**Kick-off: desktop robot arm kit**

We sell teaching equipment to schools and training labs from a catalogue. They ask for a small servo robot arm that a class builds itself, drives by hand on the first day and programs afterwards. We plan for 1,000 kits a year.

The product is a five-axis desktop arm with a gripper, six servos in all, on its own stand with a hand control.

**What it must do**
- Move and hold 0.1 kg anywhere within its reach.
- Reach 300 mm from the axis on which the base turns. Each of the five axes has 180° of travel.
- Grip anything from thin card to a block 45 mm wide, with the gripping faces parallel throughout.
- Stand free on a bench, without clamps, and not tip at full stretch with its load.

**Limits**
- Stand: 350 × 280 mm at most, not counting leads and hand control.
- Height with the arm straight up: 550 mm, to clear bench shelves.
- Mass: 3 kg complete, without the supplies.
- Use: dry classrooms, in lessons of an hour or two.

**What it must fit**
- Standard-size hobby servos, which schools can replace locally: case about 40.5 × 20 mm, four ear holes on 48 × 10 mm, 25-tooth spline, 320 mm lead.
- A 7.4 V bench supply for the servos, which may draw 89 W together. The computer has its own 12 V supply.
- A Raspberry Pi 3: M2.5 holes on 58 × 49 mm, 40-pin header.

**Stopping and building**
- One switch in the servo supply must stop all motion. The computer has to stay alive when it is used.
- Students build the kit with screwdrivers, spanners and hex keys. No pressing, gluing or soldering is left to them.

Processes and suppliers are open.

The designer's answer:

**1. Reach against the torque of a hobby servo**

The worst case is the arm level at full stretch with 0.1 kg in the jaws. I set the links at 104 mm (shoulder to elbow), 96.5 mm (elbow to wrist) and 46.5 mm (wrist to roll horn). The fingertips lie 92 mm beyond the horn with the jaws wide open and 108 mm with them closed. The shoulder sits 10 mm behind the base axis, so the reach is 329 to 345 mm.

With estimated masses of upper arm, forearm, wrist, gripper and load, the shoulder needs (0.045 × 52 + 0.110 × 127 + 0.155 × 215 + 0.125 × 275 + 0.1 × 335) × 9.81 / 1000 = 1.15 N m with the jaws wide open. On thin work the load sits 15 mm further out and adds 0.015 N m.

| Axis | Needs at full stretch | Servo gives |
|---|---|---|
| Base | friction and acceleration only | 2.1 N m at stall |
| Shoulder | 1.15 N m | 2.1 at stall, about 1.05 lasting |
| Elbow | 0.63 N m | same |
| Wrist pitch | 0.25 N m | same |
| Wrist roll | 0.02 N m | same |

A 1 N m servo would stall at the shoulder, so all six are 2.1 N m metal-gear units. The lasting figure is half of stall, an estimate to be tested.

**2. Servos at the joints, not in the base**

The alternative is to drive the elbow from the base through a rod. That takes 0.06 kg off a 114 mm lever, or 0.07 N m of 1.15, and adds a rod with its pivots. Each servo therefore sits at its own joint.

**3. A turntable that keeps the arm's weight off the base servo**

On the servo's own output bearings, at most 12 mm apart, 1.15 N m becomes 96 N in a plastic case. A 75 × 95 × 10 mm thin-section ball bearing takes it instead.
- Two rings clamp the outer race and two discs clamp the inner race. The M4 and M3 clamp screws lie against the races and centre them, so no housing is machined.
- The servo drives the lower disc directly. Reamed 3.05 mm holes centre the horn.
- The servo's plate has 4.8 mm holes on M4 screws. It is clamped last, where the servo on its horn has put it.

**4. Pitch joints held on both sides**

If the base servo stalls against an obstacle, the fingertips push with 2.1 / 0.345 = 6 N sideways, which is 2.2 N m at the shoulder. A bracket on the horn alone would load the servo's bearings with 180 N. A U bracket with a 3 × 8 × 4 mm flanged bearing opposite the horn spreads the moment over 51 mm, so 42 N on each side.

The servo's holder swings inside the U with its corner 41 mm from the axis. At 52 mm reach, the web, nuts and screw ends clear it by 5 mm.

**5. Few shapes, all from 2 mm sheet**

Four identical holders, three identical U brackets and one L bracket make the whole arm. They are 5052-H32 aluminium, which folds at a 2 mm radius. At 1,000 kits a year they are laser-cut and folded on a brake, with no dedicated dies. Holes close to a fold are drilled afterwards, and bearing seats are reamed in line.

The L bracket is a weak spot, because the forearm bends it across its 2 mm. With the hand stretched out and blocked from above or below, its fold carries at most 2.1 N m at the elbow servo's stall, or 2100 / (25 × 2² / 6) = 126 MPa against 193 at yield. A push along the forearm with the hand bent down, which loads the fold more, the sections through its holes, the twist from a sideways push and repeated knocks must still be worked out; if they fail, it needs thicker sheet.

**6. Wrist roll on the servo's own bearings**

Two holders bolt floor to floor at right angles. The gripper and load put only (0.125 × 28 + 0.1 × 102.5) × 9.81 / 1000 = 0.13 N m of tilting moment on the roll servo. But if the wrist pitch servo stalls against an obstacle, the roll servo takes 2.1 × 108 / 154.5 = 1.47 N m, or 122 N on its bearings, and a knock on the gripper goes straight into it. That stays open: the roll horn needs a second bearing, or a servo proven for this load.

**7. Jaws that stay parallel**

Fingers fixed to their gears, 76 mm from pivot to pad, would each tilt by 17° on a 45 mm block and squeeze it out. Here each finger hangs on a 30 mm crank and a pair of 30 mm guide links, which form a parallelogram.
- One servo turns one toothed crank, which drives the other 1:1 (module 1.5, 28.5 mm centres).
- The opening is 2 × (30 sin 62° − 1.45) = 50 mm.
- The lasting grip is at least 1.05 / (2 × 0.03) = 17 N on each pad. The load weighs 1 N.
- At stall on work between the pads, the teeth carry 1.05 / 0.01425 = 74 N. That is 74 / (3 × 1.5 × 0.31) = 53 MPa at the root. A finger blocked alone doubles these loads, so the software must not hold it there. For that the computer needs a current sensor on the gripper's servo, which isn't in the model yet. It shows a stall but not whether one finger or both are blocked, so the software must ease off at every stall.
- Pivot holes are reamed to 3.05 mm, because play there tilts the pads.

**8. A stand heavy enough to stay put**

At full stretch the arm and load tip the stand about its front edge, 86 mm ahead of the axis, with 0.65 N m. The 300 × 235 × 25 mm plywood plinth weighs about 1.2 kg with its felt, centred 152 mm behind that edge, and resists with 1.8 N m. A 4.5 mm acrylic plate on it carries the turntable and the boards.

**9. One switch cuts the servos, not the computer**

The servo rail is 7.4 V and 12 A, with a resettable 2 A fuse for each servo. The 12 V supply feeds two power boards on the computer's header. The driver board stacks on top with 16 servo channels and a converter for the joysticks. The computer senses the servo rail and blanks the pulses after a stop.

The hand control is two thumb joysticks in an aluminium box. A push button and a mode lamp lie on the felt.

**10. Leads with slack where the arm bends**

The leads run outside the links, tied at the forearm, the upper arm and behind the turntable. A bow at the elbow and a loop on the felt give the slack. The elbow and wrist leads get 300 mm extensions and the gripper's gets 500 mm.

**Making**
- Aluminium plates, cranks, links and fingers: laser-cut; pivots and locating holes reamed; crank teeth milled.
- Base plate: laser-cut acrylic.
- Spacers at the gripper: turned from 6061-T6.
- Joystick box: two sawn lengths of 6063-T6 channel.
- Plinth: routed plywood, with felt glued on.
- Driver board: four-layer FR4.
- Bought: servos, horns, bearings, computer, power boards, joysticks, connectors, fasteners.
- Done before packing: threaded bushes clinched into three of the holders, pivot bearings pressed into the U brackets, boards soldered, plinth covered.

**Assembly**
1. Drive each servo to mid-travel before its horn goes on.
2. Clamp the bearing between its rings, join the servo to the lower disc, fit the upper disc with the shoulder holder, then clamp the servo plate.
3. Fit the feet, computer and turntable to the base plate. Tighten the legs to 0.2 N m only, then screw the plate to the plinth.
4. Bolt each pitch servo into its holder before its U bracket covers the ear screws. Slide the U over, then fit the pivot screw, its lock nut and the horn screws.
5. Build the gripper with its cranks indexed and screw it to the roll horn.
6. Stack the boards, build the joystick box, plug in the leads and tie them.

To change a pitch servo, take off its U bracket and undo four ear screws.

**Check against the brief**
- 0.1 kg moved and held anywhere: **missed at full stretch**. The shoulder needs 1.15 to 1.17 N m against 1.05 lasting, so it holds there for a short time only. By estimate it holds for good within 285 mm of the shoulder axis; to be tested. The shoulder needs a standard-size servo, still at 2 A, that by test holds 1.17 N m and the weight of the catches named below for a whole lesson, with a fifth to spare for the estimated masses.
- Reach 300 mm: met, 329 mm with the jaws wide open.
- 180° per axis: met as servo travel. There are no hard stops, so software must keep the links apart.
- Grip 0 to 45 mm: met, 50 mm. The faces stay parallel but for the play at the pivots, which is to be tested.
- No tipping: met for a steady load, 1.8 against 0.65 N m. Fast moves are to be tested.
- Stand 350 × 280 mm: met, 304 × 247 mm with the cord clip.
- Height 550 mm: met, 481 mm.
- Mass 3 kg: 2.7 kg by estimate, to be weighed.
- Standard servos and computer: met. Openings 41 mm long take the case, the holes lie on 48 × 10 and 58 × 49 mm, the horns have 25 teeth and the header 40 pins.
- Servo power 89 W: met, 6 × 2 A × 7.4 V.
- Stop with live computer: the computer stays alive and all six drives stop, but a stop of all motion is **missed**. There are no brakes, so the arm sinks when the switch opens. Shoulder, elbow and wrist pitch need spring-driven catches on toothed rings that slip under a shock, held off from the 12 V supply only while the servo rail is live and the pulses run. Their torques must be worked out from section 1 and the arm's swing, and they must fit into the 0.3 kg left and into what the 12 V supply can spare; whether the roll axis and the jaws hold without power is to be tested.
- Dry classroom: met. The servos' shafts are not sealed. Lessons of an hour or two: not shown. The servos' heating over two hours must be measured, and any that overheats replaced by a stronger type.
- Student assembly with hand tools: to be tested. The acrylic cracks if the legs are overtightened, and a plain spanner doesn't show 0.2 N m, so the kit must gain a torque-limiting one. "No gluing" is met: thread locker would be an adhesive in the students' hands, and it crazes acrylic, so screws with a factory-applied nylon patch lock the arm's threads. The legs have none, because the patch's drag would drown the 0.2 N m: second nuts lock their upper nuts, but only the felt brakes their lower sleeves. Bearings and reamed holes would scrape the patch off, so lock nuts hold the pitch pivots and the turntable's discs, and toothed washers hold the base horn, the gripper's servo and its crank. The elbow's holder has toothed washers too, but under the screw heads only, so its plain nuts can still turn; if they work loose, these screws need the patch as well. Whether all these hold through lessons and rebuilds is to be tested, first at the elbow's nuts, the legs' lower sleeves and the wrist's thin nuts, which give the patch only 1.8 mm.

**An arm that still sags and sinks**

The model that follows has neither the stronger shoulder servo for the full-stretch load nor the catches for the stop. Both hold up its release, and so does the roll servo's bearing load.

design.py (build123d, millimetres) builds the pieces and their assembly, and ends with product, the parts list, where each made piece names the folder of its shop programs. Its other words: bodies: what moves as one, the first standing still; joins: how the copies of a body hold; joints: a tree, each at 0 in the pose drawn; holds_by: the pair that keeps a setting, or hand, or load; loops: pins that close a linkage; couples: gears, screws, belts and cables; cables: drawn only; order: each copy with the way it comes from, and how far; show: about six seconds of the product at work; yearly: how many are made in a year; spec: the ratings, loads, sizes and flows of such a product; drives: what moves each axis; tools: tool points with their payload. Part 1 of 3:

FILE: design.py
"""Six-servo desktop arm with a parallel-link gripper, on its demonstration plinth with boards and joystick box."""

from math import acos, atan2, cos, degrees, pi, radians, sin, tan

from build123d import *


YAW, LEAN, RISE, TIP, ROLL = -30.5, 5, 34.5, 16.5, -111  # turret; upper arm from upright; forearm and wrist above level; hand
SPREAD, SPREAD_SHUT, SPREAD_OPEN = 60, 0, 62  # the gripper's cranks, from straight ahead: the pads meet at 2.8, and the rest takes up play and squeezes

# Holes and nuts
M2_HOLE, M3_HOLE, M4_HOLE = 2.4, 3.2, 4.2
M3_FIT, M4_FLOAT = 3.05, 4.8  # reamed, for screws that pivot or locate; wide, for a piece that finds its own place
M3_NUT, M3_THIN_NUT, M4_NUT, WASHER_T, TOOTHED_T = 2.4, 1.8, 3.2, 0.5, 0.5

# Plinth
PLINTH_AT = (-66, -5)
CORE_L, CORE_W, CORE_T, CORE_CORNER, CORE_EDGE = 300, 235, 25, 4, 2  # plywood under the felt
FELT = 2
PLINTH_H = CORE_T + 2 * FELT
PILOT_D, PILOT_DEPTH = 2.5, 21.5
CLIP_X, CLIP_PILOT_D, CLIP_PILOT_DEPTH = 130, 2, 17.5  # for the cord's clip, on the back

# Base plate
PLATE_L, PLATE_D, TAIL_W, PLATE_T, TAIL_CORNER = 285, 160, 120, 4.5, 4
TAIL_END = PLATE_D / 2 - PLATE_L
PLATE_EYE, OVAL_R, OVAL = 40, 49, (10, 5)
RIM_R, RIM_XY, TAIL_FOOT_X, TAIL_SCREW_X = 72, 51, -112, -192
FEET = [(RIM_R, 0), *[(x, s * y) for x, y in ((0, RIM_R), (-RIM_XY, RIM_XY), (TAIL_FOOT_X, RIM_XY)) for s in (-1, 1)]]
ANCHORS = [(x, s * RIM_XY) for x in (RIM_XY, TAIL_SCREW_X) for s in (-1, 1)]
PILOTS = [(x - PLINTH_AT[0], y - PLINTH_AT[1]) for x, y in ANCHORS]
ANCHOR_HOLE, ANCHOR_HEAD = 4, 7  # for 3.5 mm wood screws
SLOT_FROM, SLOT_TO, SLOT_W = -180, -66, 3.2
FOOT_H = 8
PLATE_Z = PLINTH_H + FOOT_H
DECK_Z = PLATE_Z + PLATE_T

# Turntable
SHEET, BEND_R = 2, 2  # bend radius of one thickness
BEARING_BORE, BEARING_D, BEARING_W, INNER_RACE_D, OUTER_RACE_D = 75, 95, 10, 82, 88  # 6815, centred by the two circles of screws
SEAL_Z, SEAL_T = 0.3, 1
RING_D, RING_BORE, DISC_D = 120, 89, 80
LEG_R, DISC_SCREW_R = (BEARING_D + 4) / 2, (BEARING_BORE - 3) / 2  # the M4 and M3 screws lie against the races
LEG_L, SLEEVE_L = 80, 15
LEG_WASHER = (4.3, 12, 1)  # ISO 7093, under the acrylic
LOWER_SLEEVE_L = FOOT_H - LEG_WASHER[2]
RING_Z = DECK_Z + 68
LOWER_RING_Z = RING_Z - 2 * SHEET - BEARING_W
SERVO_PLATE_Z = LOWER_RING_Z - SLEEVE_L - SHEET
WINDOW_PLAY, RIB_NOTCH = 0.25, (8, 2.5)

# Standard-size servo: x from the shaft toward the far end, z along the shaft from the middle of the joint
SERVO_L, SERVO_W, SERVO_OFF = 40.5, 19.8, 10.25
SERVO_BOTTOM, SERVO_SEAM, SERVO_TOP, SERVO_DECK, SERVO_BOSS = -20, -8.5, 17, 18.8, 19.6
EAR_Z, EAR_T, EAR_L, EAR_W, EAR_HOLE = 6.5, 2.5, 54.5, 18.5, 4.5
EAR_TOP = EAR_Z + EAR_T
SEAT_L, SEAT_W = 48, 10  # standard servo seat, four holes on 48 x 10: the case keeps the M4 nuts from turning
EAR_HOLES = [(SERVO_OFF + a * SEAT_L / 2, b * SEAT_W / 2) for a in (-1, 1) for b in (-1, 1)]
GROMMET_X, GROMMET_Z = -14.5, -12
SERVO_VOLTS, SERVO_AMPS = 7.4, 2
SPLINE_D, SPLINE_ROOT, SPLINE_TEETH, SPLINE_TOP = 5.9, 5.4, 25, 23.8  # 25T servo spline
HORN_D, HORN_T, HORN_HUB, HORN_FOOT, HORN_TOP, HORN_SEAT = 20, 2.5, 9, 20.5, 26, 24.8
PATTERN_R, PATTERN_EYE = 7, 8  # horn face: four M3 on a 14 circle, round an 8 eye
PATTERN = [(PATTERN_R, 0), (0, PATTERN_R), (-PATTERN_R, 0), (0, -PATTERN_R)]

# U-bracket and its pivot
STRAP_W, U_SPAN, U_REACH, U_WEB_HOLE = 25, 56, 52, 19
U_LEG_HOLES = (16.5, 33.5)
PIVOT_W, PIVOT_FLANGE, PIVOT_FLANGE_T = 4, 9.5, 0.9  # F693ZZ, 3 x 8 x 4
PIVOT_SEAT, PIVOT_LEAD_IN = 7.99, 0.3  # N7 for the bearing's outer ring
PIVOT_Y = U_SPAN / 2 + PIVOT_FLANGE_T - PIVOT_W  # the bearing's inner face, with its flange home on the leg
BUSH_D, BUSH_L = 4.2, 3  # self-clinching M3 standoff in the holder's wall: the bearing's shoulder and the pivot screw's thread
PIVOT_SCREW_L, PIVOT_SCREW_TIP = 12, 0.5

# Servo holder: x along the servo, y along its shaft, z up from the floor's underside
AXIS_H, WALL_Y, WALL_H, WALL_CORNER = 14.5, BUSH_L - SHEET - PIVOT_Y, 26, 2.5
WING_X, WING_Y, WING_CORNER, TAB_X, TAB_H = 28, -17.5, 2.5, SERVO_L / 2 + WINDOW_PLAY, 24
TAB_Y = EAR_Z - SHEET
LIP_X, LIP_Y, RELIEF_W, RELIEF_DEPTH = 16.5, 12, 2, 0.5
WING_HOLES = [(s * 24, y) for s in (-1, 1) for y in (0, -SERVO_OFF)]  # sized for their M3 screws like the floor's other holes
FLOOR_EYES = [(-SERVO_OFF, 0), (SERVO_OFF, 0), (0, -SERVO_OFF)]
FLOOR_HOLES = [(x + a, y + b) for x, y in FLOOR_EYES for a, b in PATTERN]
BUSH_AT = (SERVO_OFF, AXIS_H)
WALL_HOLES = [(-SERVO_OFF, AXIS_H), *[(s * SERVO_OFF + a, AXIS_H + b) for s in (-1, 1) for a, b in PATTERN]]
TAB_HOLES = [(x - SERVO_OFF, AXIS_H + y) for x, y in EAR_HOLES]

# L-bracket and links
L_REACH, L_DROP = 24, AXIS_H + SHEET
UPPER_ARM = 2 * U_REACH
FOREARM = 2 * SERVO_OFF + L_REACH + U_REACH

# Gripper: x toward the driven crank, y forward from the roll horn, z toward the gears
JAW_T, ANGLE_T, JAW_PLAY = 3, 1.5, 0.1
MODULE, TEETH, CUT_TEETH, FIRST_TOOTH, BACKLASH = 1.5, 19, 7, 72.5, 0.2
GEAR_X, GEAR_Y, HUB_R = MODULE * TEETH / 2, 26.5, 12.5
CRANK_L, CRANK_ROOT, CRANK_END, CRANK_EYE = 30, 6, 4.75, 6.5
LINK_X, LINK_Y, LINK_EYE, LINK_W = 5, 46.2, 7.5, 3.4
KNUCKLE = (LINK_X - GEAR_X, LINK_Y - GEAR_Y)
FINGER_W, SHANK_X, PAD_X, PAD_Y, FINGER_L, TIP_SCREW = 9, (-11.2, -6), -15.7, 42, 51.5, (-11, 46)
HEEL_ANGLE, SHANK_Y, KNUCKLE_TIP, PAD_RAMP, FINGER_TIP_R = 25, (25.5, 23.5), (-14.4, 20), 3.3, 8.5
SERRATIONS, SERRATION_PITCH, SERRATION_DEPTH = 6, 1.4, 0.5
NECK_W, ANGLE_L, ANGLE_SCREWS = 17, 10.5, [(-5, 7), (5, 7)]
CARRIER_W, CARRIER_END, CARRIER_WINDOW, NOSE_Y, HUB_HOLE = 17.5, 52.5, (22, 45, 8), 50.7, 10
NECK_L, NOSE_W, CARRIER_ROOT, CHEEK_X, CHEEK_Y, FRAME_CORNER = 3.5, 16.5, (21, 22), -19.5, (22, 30), 3
FRAME_EYES = [(14.3, 3.5), (39, 7.5)]
SPACER_D, LINK_SPACER_D, SPACER_EDGE = 6, 7, 0.3
CRANK_Z = JAW_T / 2 + JAW_T
SPACER_L = HORN_TOP - EAR_TOP - 2 * JAW_T
SPIGOT_D, SPIGOT_L = EAR_HOLE - 0.1, EAR_T - 0.5  # in the servo's ear: it sets the gears' centre distance

# Boards: origin in the middle of the Raspberry Pi's 58 x 49 holes
STACK_X, STANDOFF_H = -113.5, 8
BOARD_HOLES = [(a * 29, b * 24.5) for a in (-1, 1) for b in (-1, 1)]
FRONT_HOLES, REAR_HOLES, STUD_L = BOARD_HOLES[::2], BOARD_HOLES[1::2], 6
HAT_L, HAT_W, HAT_CORNER, HAT_HOLE, BOARD_T, PI_L, PI_T = 65, 56, 3, 2.7, 1.6, 85, 1.5  # Raspberry Pi HAT outline
PITCH, PIN, CONTACT, PIN_HOLE, HEADER_Y, HEADER_H, SOCKET_H = 2.54, 0.64, 0.62, 1, -24.5, 2.5, 8.5
GPIO = [(PITCH * (9.5 - k), PITCH * (0.5 - row)) for k in range(20) for row in (0, 1)]
PI_Z = DECK_Z + STANDOFF_H
SHORT_PILLAR, LONG_PILLAR = HEADER_H + SOCKET_H, 2 * SOCKET_H  # they carry the stack at the back
HAT_Z = (PI_Z + PI_T + SHORT_PILLAR, PI_Z + PI_T + SHORT_PILLAR + BOARD_T + LONG_PILLAR)
DRIVER_Z = HAT_Z[1] + BOARD_T + SHORT_PILLAR
CHANNELS, CHANNEL_0, CHANNEL_Y, LAMP_CHANNEL = 16, 20, 8.5, 9
CHANNEL_PINS = [(CHANNEL_0 - PITCH * k, CHANNEL_Y + PITCH * row) for k in range(CHANNELS) for row in range(3)]
PLUG_Y, PLUG_L, PLUG_H = CHANNEL_Y + 9.1, 14, 3 * PITCH
XH_PITCH, XH_AT = 2.5, [(-7.8 + 6.8 * k, -13) for k in range(4)]  # JST XH, four poles
XH_PINS = [(0, XH_PITCH * (k - 1.5)) for k in range(4)]
XH_W, XH_H, XH_PLUG_H = 5.75, 7, 9.5
TERMINAL_PITCH, TERMINAL_AT, TERMINAL_ENTRY, TERMINAL_HOLE = 5, [(28, -13), (28, 4)], 3.5, 1.3
HAT_TERMINAL, HAT_LAMP = (HAT_L / 2 - XH_H, 4, XH_W / 2), (31.5, -3)  # JST XH, two poles, lying at the power board's edge
BUFFER_AT, BUFFER_D, BUFFER_L, BUFFER_PITCH = (5, 0), 10, 30, 5

# Joystick box: it leans on the plinth's front edge
BOX_X, BOX_TILT, BOX_L, BOX_W, BOX_H, LID_T = -52.5, 35, 92, 58, 24, 2
TRAY_WALL, TRAY_FLOOR = 5.5, 3
LID_GROOVES, GROOVE_W, GROOVE_DEPTH = (8, 16), 1, 0.4
LID_SCREWS = [(a * 43, b * 19) for a in (-1, 1) for b in (-1, 1)]
LID_SCREW_HEAD, LID_TAP_DEPTH, LID_DRILL_DEPTH = 4.5, 6, 7.5
STICKS, STICK_HOLE = [(-21, -4), (21, -4)], 28.5
STICK_POSTS = [(a * 10.5, b * 20.5) for a in (-1, 1) for b in (-1, 1)]
POST_L, GIMBAL_H, DOME_R, STICK_SWING = 12, 7, 14.5, 23
PH_PITCH, PH_AT, PH_L = 2, (0, 11, 2.4), 6.85  # JST PH, four poles
STICK_Z = BOX_H - LID_T - POST_L
BLANK_AT = (-37.5, -24)
SLEEVE_AT, SLEEVE_HOLE, SLEEVE_D, SLEEVE_BORE, SLEEVE_L_INSIDE, SLEEVE_REACH = (11, 15), 6.7, 7, 5.8, 4, 49

# Button and lamp modules, on the plinth
BUTTON_AT, BUTTON_TURN, BUTTON_SOCKET_Y = (-84, -81.5), -9, 7
LAMP_AT, LAMP_TURN, LAMP_PLUG_Y = (-112, -90), -11, 8

# Leads
CORE_D, TIE_BORE, TIE_T = 1.3, 7, 0.8
CORD_D, CLIP_T, CLIP_W, CLIP_EYE = 6, 0.9, 9.5, 8.5

ON_FACE = (Align.CENTER, Align.CENTER, Align.MIN)
UNDER_FACE = (Align.CENTER, Align.CENTER, Align.MAX)


def block(x0, x1, y0, y1, z0, z1, mode=Mode.ADD):
    with Locations((x0, y0, z0)):
        Box(x1 - x0, y1 - y0, z1 - z0, align=Align.MIN, mode=mode)


def rounds(spots, d, z0, z1, mode=Mode.ADD):
    with Locations(*[(x, y, z0) for x, y in spots]):
        Cylinder(d / 2, z1 - z0, align=ON_FACE, mode=mode)


def pins(spots, z0, z1, mode=Mode.ADD):
    """Square pins, or the contacts that grip them."""
    size = PIN if mode == Mode.ADD else CONTACT
    with Locations(*[(x, y, z0) for x, y in spots]):
        Box(size, size, z1 - z0, align=ON_FACE, mode=mode)


def eyes(spots, d):
    with Locations(*spots):
        Circle(d / 2, mode=Mode.SUBTRACT)


def polar(r, angle):
    return r * cos(radians(angle)), r * sin(radians(angle))


def square_on(r):
    return [polar(r, a) for a in (0, 90, 180, 270)]


def pole_row(poles):
    return [(PITCH * (k - (poles - 1) / 2), 0) for k in range(poles)]


def shifted(spots, by):
    return [(x + by[0], y + by[1]) for x, y in spots]


# ---------------------------------------------------------------- plinth and plate


def plinth_slab(skin=0):
    with BuildPart() as slab:
        with BuildSketch():
            RectangleRounded(CORE_L + 2 * skin, CORE_W + 2 * skin, CORE_CORNER + skin)
        extrude(amount=CORE_T + skin)
        fillet(slab.edges().group_by(Axis.Z)[-1], CORE_EDGE + skin)
    return slab.part


def make_plinth_core():
    with BuildPart() as core:
        add(plinth_slab())
        rounds(PILOTS, PILOT_D, CORE_T - PILOT_DEPTH, CORE_T, Mode.SUBTRACT)
        with BuildSketch(Plane.XZ.offset(-CORE_W / 2)):
            with Locations((CLIP_X, CORE_T / 2)):
                Circle(CLIP_PILOT_D / 2)
        extrude(amount=CLIP_PILOT_DEPTH, mode=Mode.SUBTRACT)
    return core.part


def make_felt_cover():
    with BuildPart() as cover:  # the wood screws pierce it
        add(plinth_slab(FELT))
        add(plinth_slab(), mode=Mode.SUBTRACT)
    return cover.part


def make_felt_underlay():
    with BuildPart() as underlay:
        with BuildSketch():
            RectangleRounded(CORE_L + 2 * FELT, CORE_W + 2 * FELT, CORE_CORNER + FELT)
        extrude(amount=FELT)
    return underlay.part


def make_base_plate():
    with BuildPart() as plate:
        with BuildSketch() as keyhole:
            Circle(PLATE_D / 2)
            Rectangle(-TAIL_END, TAIL_W, align=(Align.MAX, Align.CENTER))
            fillet(keyhole.vertices().group_by(Axis.X)[0], TAIL_CORNER)
            Circle(PLATE_EYE / 2, mode=Mode.SUBTRACT)
            with PolarLocations(OVAL_R, 4, start_angle=45):
                Ellipse(*OVAL, mode=Mode.SUBTRACT)
            with Locations(*[((SLOT_FROM + SLOT_TO) / 2, y) for _, y in BOARD_HOLES[:2]]):
                SlotOverall(SLOT_TO - SLOT_FROM, SLOT_W, mode=Mode.SUBTRACT)
            eyes(square_on(LEG_R), M4_HOLE)
            eyes(FEET, M3_HOLE)
        extrude(amount=PLATE_T)
        with Locations(*[(x, y, PLATE_T) for x, y in ANCHORS]):
            CounterSinkHole(ANCHOR_HOLE / 2, ANCHOR_HEAD / 2, counter_sink_angle=90)
    return plate.part


# ---------------------------------------------------------------- turntable


def make_bearing_ring():
    with BuildPart() as ring:
        with BuildSketch():
            Circle(RING_D / 2)
            Circle(RING_BORE / 2, mode=Mode.SUBTRACT)
            eyes(square_on(LEG_R), M4_HOLE)
        extrude(amount=SHEET)
    return ring.part


def make_servo_plate():
    with BuildPart() as plate:
        with BuildSketch():
            Circle(RING_D / 2)
            eyes(square_on(LEG_R), M4_FLOAT)
            with Locations((SERVO_OFF, 0)):  # window, with notches for the ears' ribs
                RectangleRounded(SERVO_L + 2 * WINDOW_PLAY, SERVO_W + 2 * WINDOW_PLAY, 1, mode=Mode.SUBTRACT)
                SlotOverall(SERVO_L + 2 * RIB_NOTCH[0], RIB_NOTCH[1], mode=Mode.SUBTRACT)
            eyes(EAR_HOLES, M4_HOLE)
        extrude(amount=SHEET)
    return plate.part


def make_upper_disc():
    with BuildPart() as disc:
        with BuildSketch():
            Circle(DISC_D / 2)
            eyes(square_on(DISC_SCREW_R), M3_HOLE)
            eyes(WING_HOLES, M3_HOLE)
        extrude(amount=SHEET)
    return disc.part


def make_lower_disc():
    with BuildPart() as disc:
        with BuildSketch():
            Circle(DISC_D / 2)
            eyes([*square_on(DISC_SCREW_R), *PATTERN[::2]], M3_FIT)  # they centre the horn in the bearing
            eyes(PATTERN[1::2], M3_HOLE)
            eyes([(0, 0)], PATTERN_EYE)
        extrude(amount=SHEET)
    return disc.part


# ---------------------------------------------------------------- brackets


def corner_section(length, height, t=SHEET, r=BEND_R):
    """A folded corner: its outer faces run from the origin along +x and +y."""
    with BuildSketch() as section:
        Polygon((0, 0), (length, 0), (length, t), (t, t), (t, height), (0, height), align=None)
        fillet(section.vertices().sort_by_distance((t, t, 0))[0], r)
        fillet(section.vertices().sort_by_distance((0, 0, 0))[0], r + t)
    return section.sketch


def holder_floor():
    """The flat part of the holder's floor: two wings, and a lip between the tabs' reliefs."""
    back, front = WALL_Y + SHEET + BEND_R, TAB_Y - BEND_R
    with BuildSketch() as floor:
        with BuildLine():
            Polyline((0, back), (SERVO_L / 2, back), (SERVO_L / 2, WING_Y), (WING_X, WING_Y), (WING_X, front), (TAB_X, front))
            ThreePointArc((TAB_X, front), (TAB_X - RELIEF_W / 2, front - RELIEF_DEPTH), (TAB_X - RELIEF_W, front))
            Polyline((TAB_X - RELIEF_W, front), (TAB_X - RELIEF_W, front + 1), (LIP_X, front + 3), (LIP_X, LIP_Y), (0, LIP_Y))
            mirror(about=Plane.YZ)
        make_face()
        for s in (-1, 1):
            for x, y, r in ((WING_X, WING_Y, WING_CORNER), (LIP_X, LIP_Y, WING_CORNER), (SERVO_L / 2, WING_Y, 1)):
                fillet(floor.vertices().sort_by_distance((s * x, y, 0))[0], r)
        eyes(FLOOR_EYES, PATTERN_EYE)
    return floor.sketch


def make_servo_holder():
    turn = SHEET + BEND_R
    with BuildPart() as holder:
        extrude(holder_floor(), SHEET, dir=(0, 0, 1))
        wall = Plane((-SERVO_L / 2, WALL_Y, 0), (0, 1, 0), (1, 0, 0)) * corner_section(turn + 1, WALL_H)
        extrude(wall, SERVO_L, dir=(1, 0, 0))
        fillet(holder.edges().filter_by(Axis.Y).group_by(Axis.Z)[-1], WALL_CORNER)
        for x in (WING_X, -TAB_X):
            tab = Plane((x, EAR_Z, 0), (0, -1, 0), (-1, 0, 0)) * corner_section(turn + 1, TAB_H)
            extrude(tab, WING_X - TAB_X, dir=(-1, 0, 0))
        fillet(holder.edges().filter_by(Axis.Y).filter_by_position(Axis.Z, TAB_H - 0.1, TAB_H + 0.1), WING_CORNER)
        rounds([*FLOOR_HOLES, *WING_HOLES], M3_HOLE, 0, SHEET, Mode.SUBTRACT)
        for y, spots, d in ((WALL_Y, WALL_HOLES, M3_HOLE), (WALL_Y, [BUSH_AT], BUSH_D), (TAB_Y, TAB_HOLES, M4_HOLE)):
            with BuildSketch(Plane.XZ.offset(-y)):
                with Locations(*spots):
                    Circle(d / 2)
            extrude(amount=-SHEET, mode=Mode.SUBTRACT)
    return holder.part


def strap_end(reach, eye=PATTERN_EYE):
    """A bracket's leg from the fold at y = 0 to its round end, with the horn pattern."""
    with BuildSketch() as leg:
        Rectangle(STRAP_W, reach, align=(Align.CENTER, Align.MIN))
        with Locations((0, reach)):
            Circle(STRAP_W / 2)
        eyes([(0, reach)], eye)
        eyes(shifted(PATTERN, (0, reach)), M3_HOLE)
    return leg.sketch


def make_u_bracket():
    with BuildPart() as bracket:
        half = Plane((-STRAP_W / 2, -U_SPAN / 2, 0), (0, 1, 0), (1, 0, 0)) * corner_section(U_SPAN / 2, U_REACH + STRAP_W)
        extrude(half, STRAP_W, dir=(1, 0, 0))
        mirror(about=Plane.XZ)
        with BuildSketch(Plane.XZ):
            add(strap_end(U_REACH, PIVOT_SEAT))
            eyes([(0, z) for z in U_LEG_HOLES], M3_HOLE)
        extrude(amount=U_SPAN, both=True, mode=Mode.INTERSECT)
        seats = [edge for edge in bracket.edges().filter_by(GeomType.CIRCLE) if abs(2 * edge.radius - PIVOT_SEAT) < 0.001]
        chamfer([edge for edge in seats if abs(edge.arc_center.Y) > U_SPAN / 2 - 0.1], PIVOT_LEAD_IN)
        rounds([(0, 0)], PATTERN_EYE, 0, SHEET, Mode.SUBTRACT)
        rounds([*PATTERN, (0, U_WEB_HOLE), (0, -U_WEB_HOLE)], M3_HOLE, 0, SHEET, Mode.SUBTRACT)
    return bracket.part


def make_l_bracket():
    with BuildPart() as bracket:
        section = Plane((-STRAP_W / 2, 0, 0), (0, 1, 0), (1, 0, 0)) * corner_section(L_REACH + STRAP_W, L_DROP + STRAP_W)
        extrude(section, STRAP_W, dir=(1, 0, 0))
        extrude(strap_end(L_REACH), L_DROP + STRAP_W, dir=(0, 0, 1), mode=Mode.INTERSECT)
        extrude(Plane.XZ * strap_end(L_DROP), L_REACH + STRAP_W, dir=(0, 1, 0), mode=Mode.INTERSECT)
    return bracket.part


# ---------------------------------------------------------------- gripper


def make_gripper_frame():
    near, far, neck = GEAR_Y - CARRIER_W / 2, GEAR_Y + CARRIER_W / 2, NECK_W / 2
    with BuildPart() as frame:
        with BuildSketch() as outline:
            Polygon((neck, 0), (neck, NECK_L), (CARRIER_ROOT[0], near), (CARRIER_END, near), (CARRIER_END, far), (CARRIER_ROOT[1], far),
                    (NOSE_W / 2, NOSE_Y), (-NOSE_W / 2, NOSE_Y), (CHEEK_X, CHEEK_Y[1]), (CHEEK_X, CHEEK_Y[0]), (-neck, NECK_L), (-neck, 0), align=None)
            fillet(outline.vertices().filter_by_position(Axis.Y, 1, NOSE_Y + 1), FRAME_CORNER)
            start, end, width = CARRIER_WINDOW
            with Locations(((start + end) / 2, GEAR_Y)):
                RectangleRounded(end - start, width, 1, mode=Mode.SUBTRACT)
            eyes([(GEAR_X, GEAR_Y)], HUB_HOLE)
            for y, d in FRAME_EYES:
                eyes([(0, y)], d)
            eyes(ANGLE_SCREWS, M3_HOLE)
            eyes([*shifted(EAR_HOLES, (GEAR_X, GEAR_Y)), (-GEAR_X, GEAR_Y), (LINK_X, LINK_Y), (-LINK_X, LINK_Y)], M3_FIT)
        extrude(amount=JAW_T)
    return frame.part


def make_gripper_angle():
    """Its leg lies on the frame along +y; its half-round foot stands on the horn."""
    with BuildPart() as angle:
        section = Plane((-NECK_W / 2, 0, 0), (0, 1, 0), (1, 0, 0)) * corner_section(ANGLE_L, HORN_D / 2, ANGLE_T, ANGLE_T)
        extrude(section, NECK_W, dir=(1, 0, 0))
        fillet(angle.edges().filter_by(Axis.Z).group_by(Axis.Y)[-1], 2)
        with BuildSketch(Plane.XZ):
            with Locations((0, -JAW_T / 2)):
                Circle(HORN_D / 2)
            eyes([(0, PATTERN_R - JAW_T / 2)], M3_HOLE)
        extrude(amount=-ANGLE_L, mode=Mode.INTERSECT)
        rounds(ANGLE_SCREWS, M3_HOLE, 0, ANGLE_T, Mode.SUBTRACT)
    return angle.part


def tooth_gap():
    """The room between two involute teeth of 20 degrees, about +x, with a fully round root."""
    base, pressure = GEAR_X * cos(radians(20)), radians(20)
    involute = lambda a: tan(a) - a
    half = lambda r: degrees(pi / (2 * TEETH) + BACKLASH / (4 * GEAR_X) - involute(pressure) + involute(acos(base / r)))
    flank = lambda s: [polar(r, s * half(r)) for r in (base, GEAR_X, GEAR_X + 1.2 * MODULE)]
    with BuildSketch() as gap:
        with BuildLine():
            ThreePointArc(*flank(1))
            ThreePointArc(*flank(-1))
            ThreePointArc(flank(1)[0], (GEAR_X - 1.25 * MODULE, 0), flank(-1)[0])
            Line(flank(1)[2], flank(-1)[2])
        make_face()
    return gap.sketch


def gap_angles(side):
    """Where the gaps lie, from the crank's arm: side 1 is the driven crank, and the idler's are half a pitch further."""
    return [side * (FIRST_TOOTH + (k - 0.5 * (side > 0)) * 360 / TEETH) for k in range(CUT_TEETH + 1)]


def crank_blank(side):
    """Hub, arm and the sector that takes the teeth."""
    angles, tip = gap_angles(side), GEAR_X + MODULE
    with BuildSketch() as blank:
        with BuildLine():
            first, middle, last = (polar(tip, a) for a in (angles[0], (angles[0] + angles[-1]) / 2, angles[-1]))
            ThreePointArc(first, middle, last)
            Polyline(last, (0, 0), first)
        make_face()
        Circle(HUB_R)
        Polygon((0, -CRANK_ROOT), (CRANK_L, -CRANK_END), (CRANK_L, CRANK_END), (0, CRANK_ROOT), align=None)
        with Locations((CRANK_L, 0)):
            Circle(CRANK_END)
        eyes([(CRANK_L, 0)], M3_FIT)
        eyes(PATTERN[::2], M3_FIT if side > 0 else M3_HOLE)
        eyes([(0, 0)], CRANK_EYE if side > 0 else M3_FIT)
    return blank.sketch


def toothed_crank(side):
    gap = tooth_gap()
    with BuildPart() as toothed:
        extrude(crank_blank(side), JAW_T, dir=(0, 0, 1))
        with BuildSketch():
            with Locations(*[Rot(0, 0, a) for a in gap_angles(side)]):
                add(gap)
        extrude(amount=JAW_T, mode=Mode.SUBTRACT)
    return toothed.part


def make_drive_crank():
    return toothed_crank(1)


def make_idler_crank():
    return toothed_crank(-1)


def make_guide_link():
    with BuildPart() as link:
        with BuildSketch() as outline:
            Rectangle(CRANK_L, LINK_W, align=(Align.MIN, Align.CENTER))
            with Locations((0, 0), (CRANK_L, 0)):
                Circle(LINK_EYE / 2)
            fillet([v for v in outline.vertices() if abs(abs(v.Y) - LINK_W / 2) < 0.01], 1.5)
            eyes([(0, 0), (CRANK_L, 0)], M3_FIT)
        extrude(amount=JAW_T)
    return link.part


def make_finger_plate():
    inner, outer = SHANK_X
    heel, first_notch = polar(FINGER_W / 2, HEEL_ANGLE), (PAD_Y + FINGER_L - SERRATION_PITCH * (SERRATIONS - 1)) / 2
    corners = [(*heel, 0), (outer, SHANK_Y[1], 10), (outer, FINGER_L, FINGER_TIP_R), (PAD_X, FINGER_L, 0), (PAD_X, PAD_Y, 0),
               (inner, PAD_Y - PAD_RAMP, 2), (inner, SHANK_Y[0], 3), (*KNUCKLE_TIP, FINGER_W / 2), (-heel[0], -heel[1], 0)]
    with BuildPart() as finger:
        with BuildSketch() as outline:
            Polygon(*[c[:2] for c in corners], align=None)
            for x, y, r in corners:
                if r:
                    fillet(outline.vertices().sort_by_distance((x, y, 0))[0], r)
            Circle(FINGER_W / 2)
            with Locations(*[(PAD_X, first_notch + SERRATION_PITCH * k) for k in range(SERRATIONS)]):
                RegularPolygon(SERRATION_DEPTH, 4, mode=Mode.SUBTRACT)
            eyes([(0, 0), KNUCKLE], M3_FIT)
            eyes([TIP_SCREW], M3_HOLE)
        extrude(amount=JAW_T)
    return finger.part


def make_servo_spacer():
    with BuildPart() as spacer:
        Cylinder(SPACER_D / 2, SPACER_L, align=ON_FACE)
        chamfer(spacer.edges().group_by(Axis.Z)[0], SPACER_EDGE)
        rounds([(0, 0)], SPIGOT_D, SPACER_L, SPACER_L + SPIGOT_L)
        chamfer(spacer.edges().group_by(Axis.Z)[-1], SPACER_EDGE)
        Hole(1.5)  # tapped M3 right through
    return spacer.part


def make_pivot_spacer():
    with BuildPart() as spacer:
        Cylinder(LINK_SPACER_D / 2, JAW_T, align=ON_FACE)
        chamfer(spacer.edges().filter_by(GeomType.CIRCLE), SPACER_EDGE)
        Hole(M3_HOLE / 2)
    return spacer.part


# ---------------------------------------------------------------- driver board and joystick box

TERMINAL_PINS = [(0, -TERMINAL_PITCH / 2), (0, TERMINAL_PITCH / 2)]
BUFFER_PINS = [(0, -BUFFER_PITCH / 2), (0, BUFFER_PITCH / 2)]


def hat_outline():
    with BuildSketch() as outline:
        RectangleRounded(HAT_L, HAT_W, HAT_CORNER)
        eyes(BOARD_HOLES, HAT_HOLE)
        eyes(shifted(GPIO, (0, HEADER_Y)), PIN_HOLE)
    return outline.sketch


def make_driver_board():
    with BuildPart() as board:
        with BuildSketch():
            add(hat_outline())
            eyes([*CHANNEL_PINS, *shifted(BUFFER_PINS, BUFFER_AT), *[p for at in XH_AT for p in shifted(XH_PINS, at)]], PIN_HOLE)
            eyes([p for at in TERMINAL_AT for p in shifted(TERMINAL_PINS, at)], TERMINAL_HOLE)
        extrude(amount=BOARD_T)
    return board.part


def lid_section():
    """The lid's extruded channel, open downward, with two grooves along each side."""
    with BuildSketch() as section:
        Rectangle(BOX_W, BOX_H, align=(Align.CENTER, Align.MIN))
        chamfer(section.vertices().group_by(Axis.Y)[-1], 0.6)
        Rectangle(BOX_W - 2 * LID_T, BOX_H - LID_T, align=(Align.CENTER, Align.MIN), mode=Mode.SUBTRACT)
        with Locations(*[(s * BOX_W / 2, z) for s in (-1, 1) for z in LID_GROOVES]):
            Rectangle(2 * GROOVE_DEPTH, GROOVE_W, mode=Mode.SUBTRACT)
    return section.sketch


LID_POSTS = [p for at in STICKS for p in shifted(STICK_POSTS, at)]


def make_box_lid():
    with BuildPart() as lid:
        extrude(Plane.YZ * lid_section(), BOX_L / 2, both=True)
        rounds(STICKS, STICK_HOLE, BOX_H - LID_T, BOX_H, Mode.SUBTRACT)
        rounds(LID_POSTS, M2_HOLE, BOX_H - LID_T, BOX_H, Mode.SUBTRACT)
        rounds([BLANK_AT], M2_HOLE, BOX_H - LID_T, BOX_H, Mode.SUBTRACT)
        with Locations(*[(x, y, BOX_H) for x, y in LID_SCREWS]):
            CounterSinkHole(M2_HOLE / 2, LID_SCREW_HEAD / 2, LID_T, 90)
        with BuildSketch(Plane.XZ.offset(-BOX_W / 2)):
            with Locations(SLEEVE_AT):
                Circle(SLEEVE_HOLE / 2)
        extrude(amount=LID_T, mode=Mode.SUBTRACT)
    return lid.part


def tray_section():
    with BuildSketch() as section:
        Rectangle(BOX_L, BOX_H - LID_T, align=(Align.CENTER, Align.MIN))
        with Locations((0, TRAY_FLOOR)):
            Rectangle(BOX_L - 2 * TRAY_WALL, BOX_H, align=(Align.CENTER, Align.MIN), mode=Mode.SUBTRACT)
    return section.sketch


TRAY_L = BOX_W - 2 * LID_T - 0.6


def make_box_tray():
    with BuildPart() as tray:
        extrude(Plane.XZ * tray_section(), TRAY_L / 2, both=True)
        rounds(LID_SCREWS, 2, BOX_H - LID_T - LID_TAP_DEPTH, BOX_H - LID_T, Mode.SUBTRACT)  # tapped M2
        rounds(LID_SCREWS, 1.6, BOX_H - LID_T - LID_DRILL_DEPTH, BOX_H - LID_T, Mode.SUBTRACT)
    return tray.part


# ---------------------------------------------------------------- bought: fasteners and bearings


def cross_recess(top, width, depth, spots=((0, 0),)):
    with Locations(*[(x, y, top - depth / 2) for x, y in spots]):
        Box(width, width / 4.5, abs(depth), mode=Mode.SUBTRACT)
        Box(width / 4.5, width, abs(depth), mode=Mode.SUBTRACT)


def make_screw(d, length, head_d, head_h, crown=0.58):
    """A pan or wafer head with a cross recess; crown is the share of the head's height that is rounded."""
    with BuildPart() as screw:
        with BuildSketch(Plane.XZ):
            with BuildLine():
                rim, flat = (head_d / 2, head_h * (1 - crown)), (head_d / 2 - 0.85 * head_h * crown, head_h)
                Polyline(flat, (0, head_h), (0, -length), (0.38 * d, -length), (d / 2, 0.12 * d - length), (d / 2, 0), (head_d / 2, 0), rim)
                RadiusArc(flat, rim, 2 * head_h * crown)
            make_face()
        revolve(axis=Axis.Z)
        cross_recess(head_h, 0.52 * head_d, 0.55 * head_h)
    return screw.part


def make_pan_screw(d, length):
    return make_screw(d, length, *{2: (4, 1.6), 2.5: (5, 2.1), 3: (5.6, 2.4), 4: (7, 2.6)}[d])


def make_sunk_screw(d, length, head_d, point):
    with BuildPart() as screw:
        with BuildSketch(Plane.XZ):
            Polygon((0, 0), (0, -length), (point[0], -length), (d / 2, point[1] - length), (d / 2, (d - head_d) / 2), (head_d / 2, 0), align=None)
        revolve(axis=Axis.Z)
        cross_recess(0, 0.5 * head_d, 0.17 * head_d)
    return screw.part


def make_nut(d, flats, height, insert=0):
    with BuildPart() as nut:
        with BuildSketch():
            RegularPolygon(flats / 2, 6, major_radius=False)
        extrude(amount=height)
        with BuildSketch(Plane.XZ):
            edge = 0.062 * flats
            Polygon((0, 0), (flats / 2, 0), (0.6 * flats, 1.3 * edge), (0.6 * flats, height - 1.3 * edge), (flats / 2, height), (0, height), align=None)
        revolve(axis=Axis.Z, mode=Mode.INTERSECT)
        if insert:
            with Locations((0, 0, height)):
                Cone(2.6, 2.2, insert, align=ON_FACE)
        Hole(d / 2)
    return nut.part


def make_set_screw(d, length):
    with BuildPart() as screw:
        Cylinder(d / 2, length, align=UNDER_FACE)
        chamfer(screw.edges().group_by(Axis.Z)[0], 0.12 * d)
        with BuildSketch():
            RegularPolygon(d / 4, 6, major_radius=False)
        extrude(amount=-2, mode=Mode.SUBTRACT)
    return screw.part


def make_pillar(length):
    with BuildPart() as pillar:
        with BuildSketch():
            RegularPolygon(2.5, 6, major_radius=False)
        extrude(amount=length)
        rounds([(0, 0)], 2.5, length, length + STUD_L)
        rounds([(0, 0)], 2.5, 0, STUD_L + 1, Mode.SUBTRACT)
    return pillar.part


def make_nylon_bolt():
    with BuildPart() as bolt:
        with BuildSketch():
            RegularPolygon(2, 6, major_radius=False)
        extrude(amount=1.4)
        Cylinder(1, 4, align=UNDER_FACE)
    return bolt.part


def make_tube(bore, d, length):
    with BuildPart() as tube:
        Cylinder(d / 2, length, align=ON_FACE)
        Hole(bore / 2)
    return tube.part


def make_turntable_outer():
    with BuildPart() as ring:
        Cylinder(BEARING_D / 2, BEARING_W, align=ON_FACE)
        Hole(OUTER_RACE_D / 2)
        chamfer(ring.edges().filter_by(GeomType.CIRCLE).group_by(SortBy.RADIUS)[-1], 0.4)
        rounds([(0, 0)], OUTER_RACE_D + 1, SEAL_Z + SEAL_T, BEARING_W - SEAL_Z - SEAL_T)  # balls and cage
        Hole(INNER_RACE_D / 2 - 0.95, BEARING_W)
        for z in (0, BEARING_W - 3):
            rounds([(0, 0)], INNER_RACE_D + 0.1, z, z + 3, Mode.SUBTRACT)
    return ring.part


def make_turntable_inner():
    with BuildPart() as ring:
        Cylinder(INNER_RACE_D / 2, BEARING_W, align=ON_FACE)
        Hole(BEARING_BORE / 2)
        chamfer(ring.edges().filter_by(GeomType.CIRCLE).group_by(SortBy.RADIUS)[0], 0.4)
        with BuildSketch(Plane.XY.offset(2.98)):
            Circle(INNER_RACE_D)
            Circle(INNER_RACE_D / 2 - 1, mode=Mode.SUBTRACT)
        extrude(amount=BEARING_W - 5.96, mode=Mode.SUBTRACT)
    return ring.part


def make_pivot_outer():
    with BuildPart() as ring:
        Cylinder(PATTERN_EYE / 2, PIVOT_W, align=ON_FACE)
        rounds([(0, 0)], PIVOT_FLANGE, PIVOT_W - PIVOT_FLANGE_T, PIVOT_W)
        Hole(2.2)
        for z, depth, d in ((0, 1.2, 5.06), (PIVOT_W - 1.2, 1.2, 5.06), (0, 0.25, 6.8), (PIVOT_W - 0.25, 0.25, 6.8)):
            rounds([(0, 0)], d, z, z + depth, Mode.SUBTRACT)
    return ring.part


def make_pivot_inner():
    with BuildPart() as ring:
        Cylinder(2.17, PIVOT_W, align=ON_FACE)
        for z in (0, PIVOT_W - 1.18):
            rounds([(0, 0)], 5, z, z + 1.18)
        Hole(1.5)
    return ring.part


# ---------------------------------------------------------------- bought: servo and horn


def spline_section():
    with BuildSketch() as section:
        Polygon(*[polar((SPLINE_ROOT if k % 2 else SPLINE_D) / 2, k * 180 / SPLINE_TEETH) for k in range(2 * SPLINE_TEETH)], align=None)
    return section.sketch


def make_servo_case():
    near, far = SERVO_OFF - SERVO_L / 2, SERVO_OFF + SERVO_L / 2
    with BuildPart() as case:
        with BuildSketch(Plane.XY.offset(SERVO_BOTTOM)):
            with Locations((SERVO_OFF, 0)):
                RectangleRounded(SERVO_L, SERVO_W, 1.5)
        extrude(amount=SERVO_TOP - SERVO_BOTTOM)
        chamfer(case.edges().group_by(Axis.Z)[0] + case.edges().group_by(Axis.Z)[-1], 0.6)
        with BuildSketch(Plane.XY.offset(SERVO_SEAM), Plane.XY.offset(EAR_TOP)):  # seams between the three layers
            with Locations((SERVO_OFF, 0)):
                Rectangle(SERVO_L + 1, SERVO_W + 1)
                RectangleRounded(SERVO_L - 0.5, SERVO_W - 0.5, 1.25, mode=Mode.SUBTRACT)
        extrude(amount=-0.3, mode=Mode.SUBTRACT)
        with BuildSketch(Plane.XY.offset(SERVO_TOP)):  # gear deck
            Circle(SERVO_W / 2 - 1)
            Rectangle(far - 1, SERVO_W - 2, align=(Align.MIN, Align.CENTER))
        extrude(amount=SERVO_DECK - SERVO_TOP)
        with BuildSketch(Plane.XZ):
            Polygon((far + 1, SERVO_TOP - 3), (far + 1, SERVO_DECK + 1), (far - 4.8, SERVO_DECK + 1), align=None)
        extrude(amount=SERVO_W, both=True, mode=Mode.SUBTRACT)
        rounds([(0, 0)], 12, SERVO_DECK, SERVO_BOSS)
        with BuildSketch(Plane.XY.offset(EAR_Z)):  # ears, with open eyes
            with Locations((SERVO_OFF, 0)):
                RectangleRounded(EAR_L, EAR_W, 2)
            eyes(EAR_HOLES, EAR_HOLE)
            with Locations(*[(x + (2 if x > 0 else -2), y) for x, y in EAR_HOLES]):
                Rectangle(4, 2.4, mode=Mode.SUBTRACT)
        extrude(amount=EAR_T)
        with BuildSketch(Plane.XZ):  # ribs
            with Locations((SERVO_OFF, EAR_TOP)):
                Polygon((-EAR_L / 2, 0), (EAR_L / 2, 0), (EAR_L / 2, 0.4), (SERVO_L / 2, 2), (-SERVO_L / 2, 2), (-EAR_L / 2, 0.4), align=None)
        extrude(amount=0.7, both=True)
        block(near - 1.2, near + 1, -3.5, 3.5, GROMMET_Z - 2.6, GROMMET_Z + 2.6)  # grommet
        with BuildSketch(Plane((near - 1.2, 0, GROMMET_Z), (0, 1, 0), (-1, 0, 0))):
            Rectangle(6.2, 4.4)
        extrude(amount=near - 1.2 - GROMMET_X, taper=10)
        block(GROMMET_X, near, -2, 2, GROMMET_Z - 0.75, GROMMET_Z + 0.75, Mode.SUBTRACT)
        corners = [(SERVO_OFF + a * (SERVO_L / 2 - 2.4), b * (SERVO_W / 2 - 2.4)) for a in (-1, 1) for b in (-1, 1)]
        rounds(corners, 5.2, SERVO_BOTTOM, SERVO_BOTTOM + 1.8, Mode.SUBTRACT)  # case screws
        rounds(corners, 3.6, SERVO_BOTTOM + 0.3, SERVO_BOTTOM + 1.8)
        cross_recess(SERVO_BOTTOM + 0.3, 2.2, -0.8, corners)
        rounds([(0, 0)], 6.06, 8, SERVO_BOSS, Mode.SUBTRACT)  # bearings and room of the output gear
        rounds([(0, 0)], 16.4, 10.95, 15.05, Mode.SUBTRACT)
    return case.part


def make_servo_output():
    with BuildPart() as output:
        rounds([(0, 0)], 6, 8.2, HORN_FOOT - 0.3)
        rounds([(0, 0)], 16, 11, 15)
        extrude(Plane.XY.offset(HORN_FOOT - 0.3) * spline_section(), SPLINE_TOP - HORN_FOOT + 0.3, dir=(0, 0, 1))
        rounds([(0, 0)], 3, SPLINE_TOP - 6.5, SPLINE_TOP, Mode.SUBTRACT)
    return output.part


def make_horn():
    with BuildPart() as horn:
        rounds([(0, 0)], HORN_D, HORN_TOP - HORN_T, HORN_TOP)
        chamfer(horn.edges().filter_by(GeomType.CIRCLE), 0.3)
        rounds([(0, 0)], HORN_HUB, HORN_FOOT, HORN_TOP)
        extrude(Plane.XY.offset(HORN_FOOT) * spline_section(), SPLINE_TOP - HORN_FOOT, dir=(0, 0, 1), mode=Mode.SUBTRACT)
        rounds([(0, 0)], M3_HOLE, SPLINE_TOP, HORN_TOP, Mode.SUBTRACT)
        rounds([(0, 0)], 6, HORN_SEAT, HORN_TOP, Mode.SUBTRACT)
        rounds(PATTERN, 3, HORN_TOP - HORN_T, HORN_TOP, Mode.SUBTRACT)
    return horn.part


# ---------------------------------------------------------------- bought: boards, connectors and controls


def make_computer():
    with BuildPart() as board:
        with BuildSketch():
            with Locations(((HAT_L - PI_L) / 2, 0)):
                RectangleRounded(PI_L, HAT_W, HAT_CORNER)
            eyes(BOARD_HOLES, HAT_HOLE)
        extrude(amount=PI_T)
        block(-2, 12, -10, 4, PI_T, PI_T + 1.2)  # processor
        block(-28, -19, -11, -2, PI_T, PI_T + 1)  # network chip
        block(27, 30.5, -11, 11, PI_T, PI_T + 5.5)  # display socket
        block(-14, -10.5, 5.5, 27.5, PI_T, PI_T + 5.5)  # camera socket
        block(18, 34, -6, 6, -1.4, 0)  # memory card
    return board.part


def make_usb_socket():
    """Two USB A sockets in one shell, open toward -x."""
    with BuildPart() as socket:
        block(0, 17.2, -6.7, 6.7, 0, 15.4)
        block(0, 0.5, -7.4, 7.4, 0.6, 16)
        for z in (1.4, 9.6):
            block(0, 9, -6.25, 6.25, z, z + 5.1, Mode.SUBTRACT)
            block(0.8, 9, -5.5, 5.5, z + 2.7, z + 4.5)
        for y in (-6.7, 6.4):
            block(5, 12, y, y + 0.3, 7.2, 8.2, Mode.SUBTRACT)
            for x, z in ((3.5, 3), (11, 3), (3.5, 11), (11, 11)):
                block(x, x + 2.2, y, y + 0.3, z, z + 1.6, Mode.SUBTRACT)
    return socket.part

def make_lan_socket():
    with BuildPart() as socket:  # RJ45
        block(0, 21, -8, 8, 0, 13.5)
        block(0, 14, -5.9, 5.9, 4, 11, Mode.SUBTRACT)
        block(0, 14, -3, 3, 1.5, 4, Mode.SUBTRACT)
    return socket.part


def make_hdmi_socket():
    with BuildPart() as socket:
        block(-7.5, 7.5, -11.5, 0, 0, 6.2)
        block(-7, 7, -8, 0, 1.1, 5.7, Mode.SUBTRACT)
        block(-5.5, 5.5, -8, -1, 2.8, 4)
    return socket.part


def make_pin_header():
    with BuildPart() as header:
        Box(20 * PITCH, 2 * PITCH, HEADER_H, align=ON_FACE)
        pins(GPIO, HEADER_H, HEADER_H + 6)
    return header.part


def make_header_socket(tail, height=SOCKET_H):
    """A 2 x 20 socket that hangs below z = 0; its tails rise through the board."""
    with BuildPart() as socket:
        Box(20 * PITCH + 0.4, 2 * PITCH, height, align=UNDER_FACE)
        pins(GPIO, -height, 7.2 - height, Mode.SUBTRACT)
        pins(GPIO, 0, tail)
    return socket.part


def make_power_board():
    with BuildPart() as board:
        extrude(hat_outline(), BOARD_T, dir=(0, 0, 1))
        block(-6, 6, -6, 6, BOARD_T, BOARD_T + 6)  # coil
        block(10, 20, -4, 6, BOARD_T, BOARD_T + 4.4)  # regulator
        with Locations((*HAT_LAMP, BOARD_T)):
            Box(1.25, 2, 0.8, align=ON_FACE)  # chip lamp
    return board.part


def make_can():
    with BuildPart() as can:
        block(-2.7, 2.7, -2.7, 2.7, 0, 1)
        rounds([(0, 0)], 5, 1, 7)
        fillet(can.edges().group_by(Axis.Z)[-1], 0.5)
    return can.part


def make_terminal():
    """A two-pole screw terminal that takes its wires from +x."""
    with BuildPart() as terminal:
        with BuildSketch(Plane.XZ):
            Polygon((-3.8, 0), (3.8, 0), (3.8, 6.5), (2.6, 10), (-2.6, 10), (-3.8, 6.5), align=None)
        extrude(amount=TERMINAL_PITCH, both=True)
        rounds(TERMINAL_PINS, 3.6, 8.5, 10, Mode.SUBTRACT)
        for _, y in TERMINAL_PINS:
            block(-1.5, 1.5, y - 0.3, y + 0.3, 7.8, 8.5, Mode.SUBTRACT)
            block(-1.5, 3.8, y - 1.5, y + 1.5, TERMINAL_ENTRY - 1.6, TERMINAL_ENTRY + 1.6, Mode.SUBTRACT)
        rounds(TERMINAL_PINS, 1, -3.5, 0)
    return terminal.part


def make_channel_header():
    """3 x 16 pins, bent toward +y: signal on top, supply in the middle, ground below."""
    with BuildPart() as header:
        block(CHANNEL_0 - PITCH * (CHANNELS - 0.5), CHANNEL_0 + PITCH / 2, PLUG_Y - HEADER_H, PLUG_Y, 0, PLUG_H)
        with BuildSketch(*[Plane.YZ.offset(x) for x, _ in CHANNEL_PINS[::3]]):
            for row in range(3):
                y, z, h = CHANNEL_Y + PITCH * row, PITCH * (2.5 - row), PIN / 2
                Polygon((y - h, -3), (y + h, -3), (y + h, z - h), (PLUG_Y + 6, z - h), (PLUG_Y + 6, z + h), (y - h, z + h), align=None)
        extrude(amount=PIN / 2, both=True)
    return header.part


def make_plug(poles):
    """A row of sockets along x, open at z = 0; the lead enters at the top."""
    with BuildPart() as plug:
        Box(poles * PITCH - 0.1, PITCH - 0.1, PLUG_L, align=ON_FACE)
        chamfer(plug.edges().filter_by(Axis.Z).group_by(Axis.Y)[0], 0.5)  # key
        pins(pole_row(poles), 0, 6.5, Mode.SUBTRACT)
        rounds(pole_row(poles), 1.6, PLUG_L - 4, PLUG_L, Mode.SUBTRACT)
    return plug.part


def make_coupling():
    """The mated plug and socket of an extension lead."""
    with BuildPart() as coupling:
        block(-5.3, 5.3, -2, 2, -9, 9)
        block(-3.9, 3.9, -1.3, 1.3, -13, 13)
        rounds(pole_row(3), 1.6, -13, 13, Mode.SUBTRACT)
    return coupling.part


def xh_row(poles):
    """The pins, half the plug's length, and where its two keys lie."""
    half = XH_PITCH * (poles - 1) / 2
    return [(0, XH_PITCH * k - half) for k in range(poles)], half + 1.55, (-half, half)


def make_xh_socket(poles=4, lying=False):
    row, half, keys = xh_row(poles)
    with BuildPart() as socket:
        Box(XH_W, 2 * half + 1.8, XH_H, align=ON_FACE)
        block(-2.1, 2.1, -half, half, 1.8, XH_H, Mode.SUBTRACT)
        for y in keys:
            block(2, 3, y - 0.6, y + 0.6, 3, XH_H, Mode.SUBTRACT)
        pins(row, -BOARD_T, 6)
        for _, y in row if lying else []:
            block(-XH_W / 2, 0, y - PIN / 2, y + PIN / 2, -BOARD_T, PIN - BOARD_T)
    return socket.part


def make_xh_plug(poles=4):
    row, half, keys = xh_row(poles)
    with BuildPart() as plug:
        block(-2.1, 2.1, -half, half, 1.8, XH_PLUG_H)
        block(-2.4, 2.4, -half - 0.8, half + 0.8, XH_PLUG_H - 1, XH_PLUG_H)
        for y in keys:
            block(2, 2.7, y - 0.45, y + 0.45, 3.2, XH_H)
        pins(row, 1.8, 6.2, Mode.SUBTRACT)
        rounds(row, 1.6, XH_H, XH_PLUG_H, Mode.SUBTRACT)
    return plug.part


def make_buffer():
    """An electrolytic capacitor lying along -x, its leads bent down."""
    with BuildPart() as buffer:
        with Locations(Plane((-2, 0, BUFFER_D / 2), z_dir=(-1, 0, 0))):
            Cylinder(BUFFER_D / 2, BUFFER_L, align=ON_FACE)
        fillet(buffer.edges().filter_by(GeomType.CIRCLE), 0.8)
        pins(BUFFER_PINS, -3, BUFFER_D / 2)
        for _, y in BUFFER_PINS:
            block(-2.5, PIN / 2, y - PIN / 2, y + PIN / 2, BUFFER_D / 2 - PIN / 2, BUFFER_D / 2 + PIN / 2)
    return buffer.part


def make_joystick_base():
    with BuildPart() as base:
        with BuildSketch():
            RectangleRounded(25.5, 45, 2)
            eyes(STICK_POSTS, 2.2)
        extrude(amount=-BOARD_T)
        block(-8, 8, -8, 8, 0, GIMBAL_H + 2)  # gimbal
        block(8, 11, -4.5, 4.5, 0, 5)  # potentiometers
        block(-4.5, 4.5, -11, -8, 0, 5)
        with Locations((0, 0, GIMBAL_H)):
            Sphere(4.05, mode=Mode.SUBTRACT)
            Cone(2.4, 4.4, 3, align=ON_FACE, mode=Mode.SUBTRACT)
        block(-5, 5, 9, 16.5, 0, 4.8)  # lead socket
        block(-4.39, 4.39, PH_AT[1], 16.5, PH_AT[2] - 1.7, PH_AT[2] + 1.7, Mode.SUBTRACT)
    return base.part


def make_ph_plug():
    with BuildPart() as plug:
        block(-4.4, 4.4, -1.7, 1.7, 0, PH_L)
        block(-4.9, 4.9, -2.2, 2.2, PH_L - 1, PH_L)
        rounds([(PH_PITCH * (k - 1.5), 0) for k in range(4)], 1.5, PH_L - 3, PH_L, Mode.SUBTRACT)
    return plug.part


def make_joystick_cap():
    """About its pivot: ball, stem, dome and thumb pad."""
    with BuildPart() as cap:
        with BuildSketch(Plane.XZ):
            Circle(DOME_R)
            Circle(DOME_R - 1, mode=Mode.SUBTRACT)
            with Locations((0, 4)):
                Rectangle(DOME_R, DOME_R, align=Align.MIN, mode=Mode.INTERSECT)
            Polygon((0, 0), (1.8, 0), (1.8, 13), (4.5, 13), (4.5, 16.5), (0, 16.5), align=None)
            with BuildLine():
                Polyline((0, 21), (0, 16.5), (8.5, 16.5), (10, 17.5), (10, 19))
                RadiusArc((0, 21), (10, 19), 26)
            make_face()
        revolve(axis=Axis.Z)
        Sphere(4)  # a ball for the gimbal
    return cap.part


def module_outline(length, width):
    with BuildSketch() as outline:
        RectangleRounded(length, width, 1)
        eyes([(a * (length / 2 - 2.5), 2.5 - width / 2) for a in (-1, 1)], 2.2)
    return outline.sketch


def make_button_board():
    with BuildPart() as board:
        with BuildSketch():
            add(module_outline(21, 22))
            eyes([(y, BUTTON_SOCKET_Y) for _, y in XH_PINS], PIN_HOLE)
        extrude(amount=BOARD_T)
        rounds([(a * 8, 8) for a in (-1, 1)], 2.2, 0, BOARD_T, Mode.SUBTRACT)
    return board.part


def make_lamp_board():
    with BuildPart() as board:
        extrude(module_outline(15.5, 19), BOARD_T, dir=(0, 0, 1))
        block(-2 * PITCH, 2 * PITCH, LAMP_PLUG_Y - HEADER_H, LAMP_PLUG_Y, BOARD_T, BOARD_T + PITCH)
        with Locations(Plane((0, LAMP_PLUG_Y, BOARD_T + PITCH / 2), (1, 0, 0), (0, 1, 0))):
            pins(pole_row(4), 0, 6)
    return board.part


def make_button():
    with BuildPart() as button:
        Box(12, 12, 3.6, align=ON_FACE)
        rounds([(0, 0)], 7, 3.6, 7)
        fillet(button.edges().group_by(Axis.Z)[-1], 0.6)
        rounds([(a * 4.4, b * 4.4) for a in (-1, 1) for b in (-1, 1)], 1.6, 3.6, 4.2)
    return button.part


def make_lamp():
    with BuildPart() as lamp:
        rounds([(0, 0)], 5, 7, 14.6)
        fillet(lamp.edges().group_by(Axis.Z)[-1], 2.4)
        rounds([(0, 0)], 5.8, 6, 7)
        pins([(1.27 * (k - 1.5), 0) for k in range(4)], 0, 6)
    return lamp.part


def make_tie():
    with BuildPart() as tie:
        Cylinder(TIE_BORE / 2 + TIE_T, 2.5)
        with Locations((0, TIE_BORE / 2 + 2.2, 0)):
            Box(3.6, 4, 4.2)
        Hole(TIE_BORE / 2)
    return tie.part


def make_cord_clip():
    """About the cord, which runs along z; its tab reaches along +x, flat on the face below."""
    outer = CORD_D / 2 + CLIP_T
    with BuildPart() as clip:
        Cylinder(outer, CLIP_W)
        block(0, CLIP_EYE + CLIP_W / 2, -outer, 2 * CLIP_T - outer, -CLIP_W / 2, CLIP_W / 2)
        Cylinder(CORD_D / 2, CLIP_W, mode=Mode.SUBTRACT)
        with BuildSketch(Plane.XZ):
            with Locations((CLIP_EYE, 0)):
                Circle(M3_HOLE / 2)
        extrude(amount=outer, mode=Mode.SUBTRACT)
    return clip.part


def make_supply_plug():
    with BuildPart() as plug:  # four poles
        block(-11, 11, 0, 24, 0, 10)
        fillet(plug.edges().filter_by(Axis.Y), 2)
        block(4, 7, 12, 24, 10, 12)  # key: it goes in one way only
        with BuildSketch(Plane.XZ.offset(-24)):
            with Locations(*[(5 * (k - 1.5), 5) for k in range(4)]):
                Circle(1.5)
        extrude(amount=9, mode=Mode.SUBTRACT)
        with BuildSketch(Plane.XZ):
            with Locations((0, 5)):
                Circle(CORD_D / 2)
        extrude(amount=-6, mode=Mode.SUBTRACT)
    return plug.part


# ---------------------------------------------------------------- the links' frames

X, Y, Z = Vector(1, 0, 0), Vector(0, 1, 0), Vector(0, 0, 1)


def on(origin, z=Z, x=None):
    """A place at origin whose z axis points along z."""
    z = Vector(z).normalized()
    x = Vector(x or (X if abs(z.X) < 0.7 else Y))
    return Plane(origin, x - z * x.dot(z), z).location


def spot(frame, *point):
    return (frame * Pos(*point)).position


def way(frame, direction):
    return spot(frame, *direction) - frame.position


WORLD = Location()
PLINTH = Pos(*PLINTH_AT, FELT)
TURRET = Pos(0, 0, RING_Z) * Rot(0, 0, YAW)
UPPER = TURRET * Pos(-SERVO_OFF, 0, M3_NUT + AXIS_H) * Rot(0, LEAN, 0)
ELBOW = UPPER * Pos(0, 0, UPPER_ARM)
FORE = ELBOW * Rot(0, -LEAN - RISE, 0)
FORK = FORE * Pos(FOREARM, 0, 0)
WRIST = FORK * Rot(0, RISE - TIP, 0)
HAND = WRIST * Pos(2 * AXIS_H, 0, -2 * SERVO_OFF - HORN_TOP) * Rot(0, 0, ROLL) * on((0, 0, 0), -X, Y)
SIDES = {"left": 1, "right": -1}
CRANK = {s: HAND * Pos(s * GEAR_X, GEAR_Y) * Rot(0, 0, 90 - s * SPREAD) for s in (1, -1)}
LINK = {s: HAND * Pos(s * LINK_X, LINK_Y) * Rot(0, 0, 90 - s * SPREAD) for s in (1, -1)}
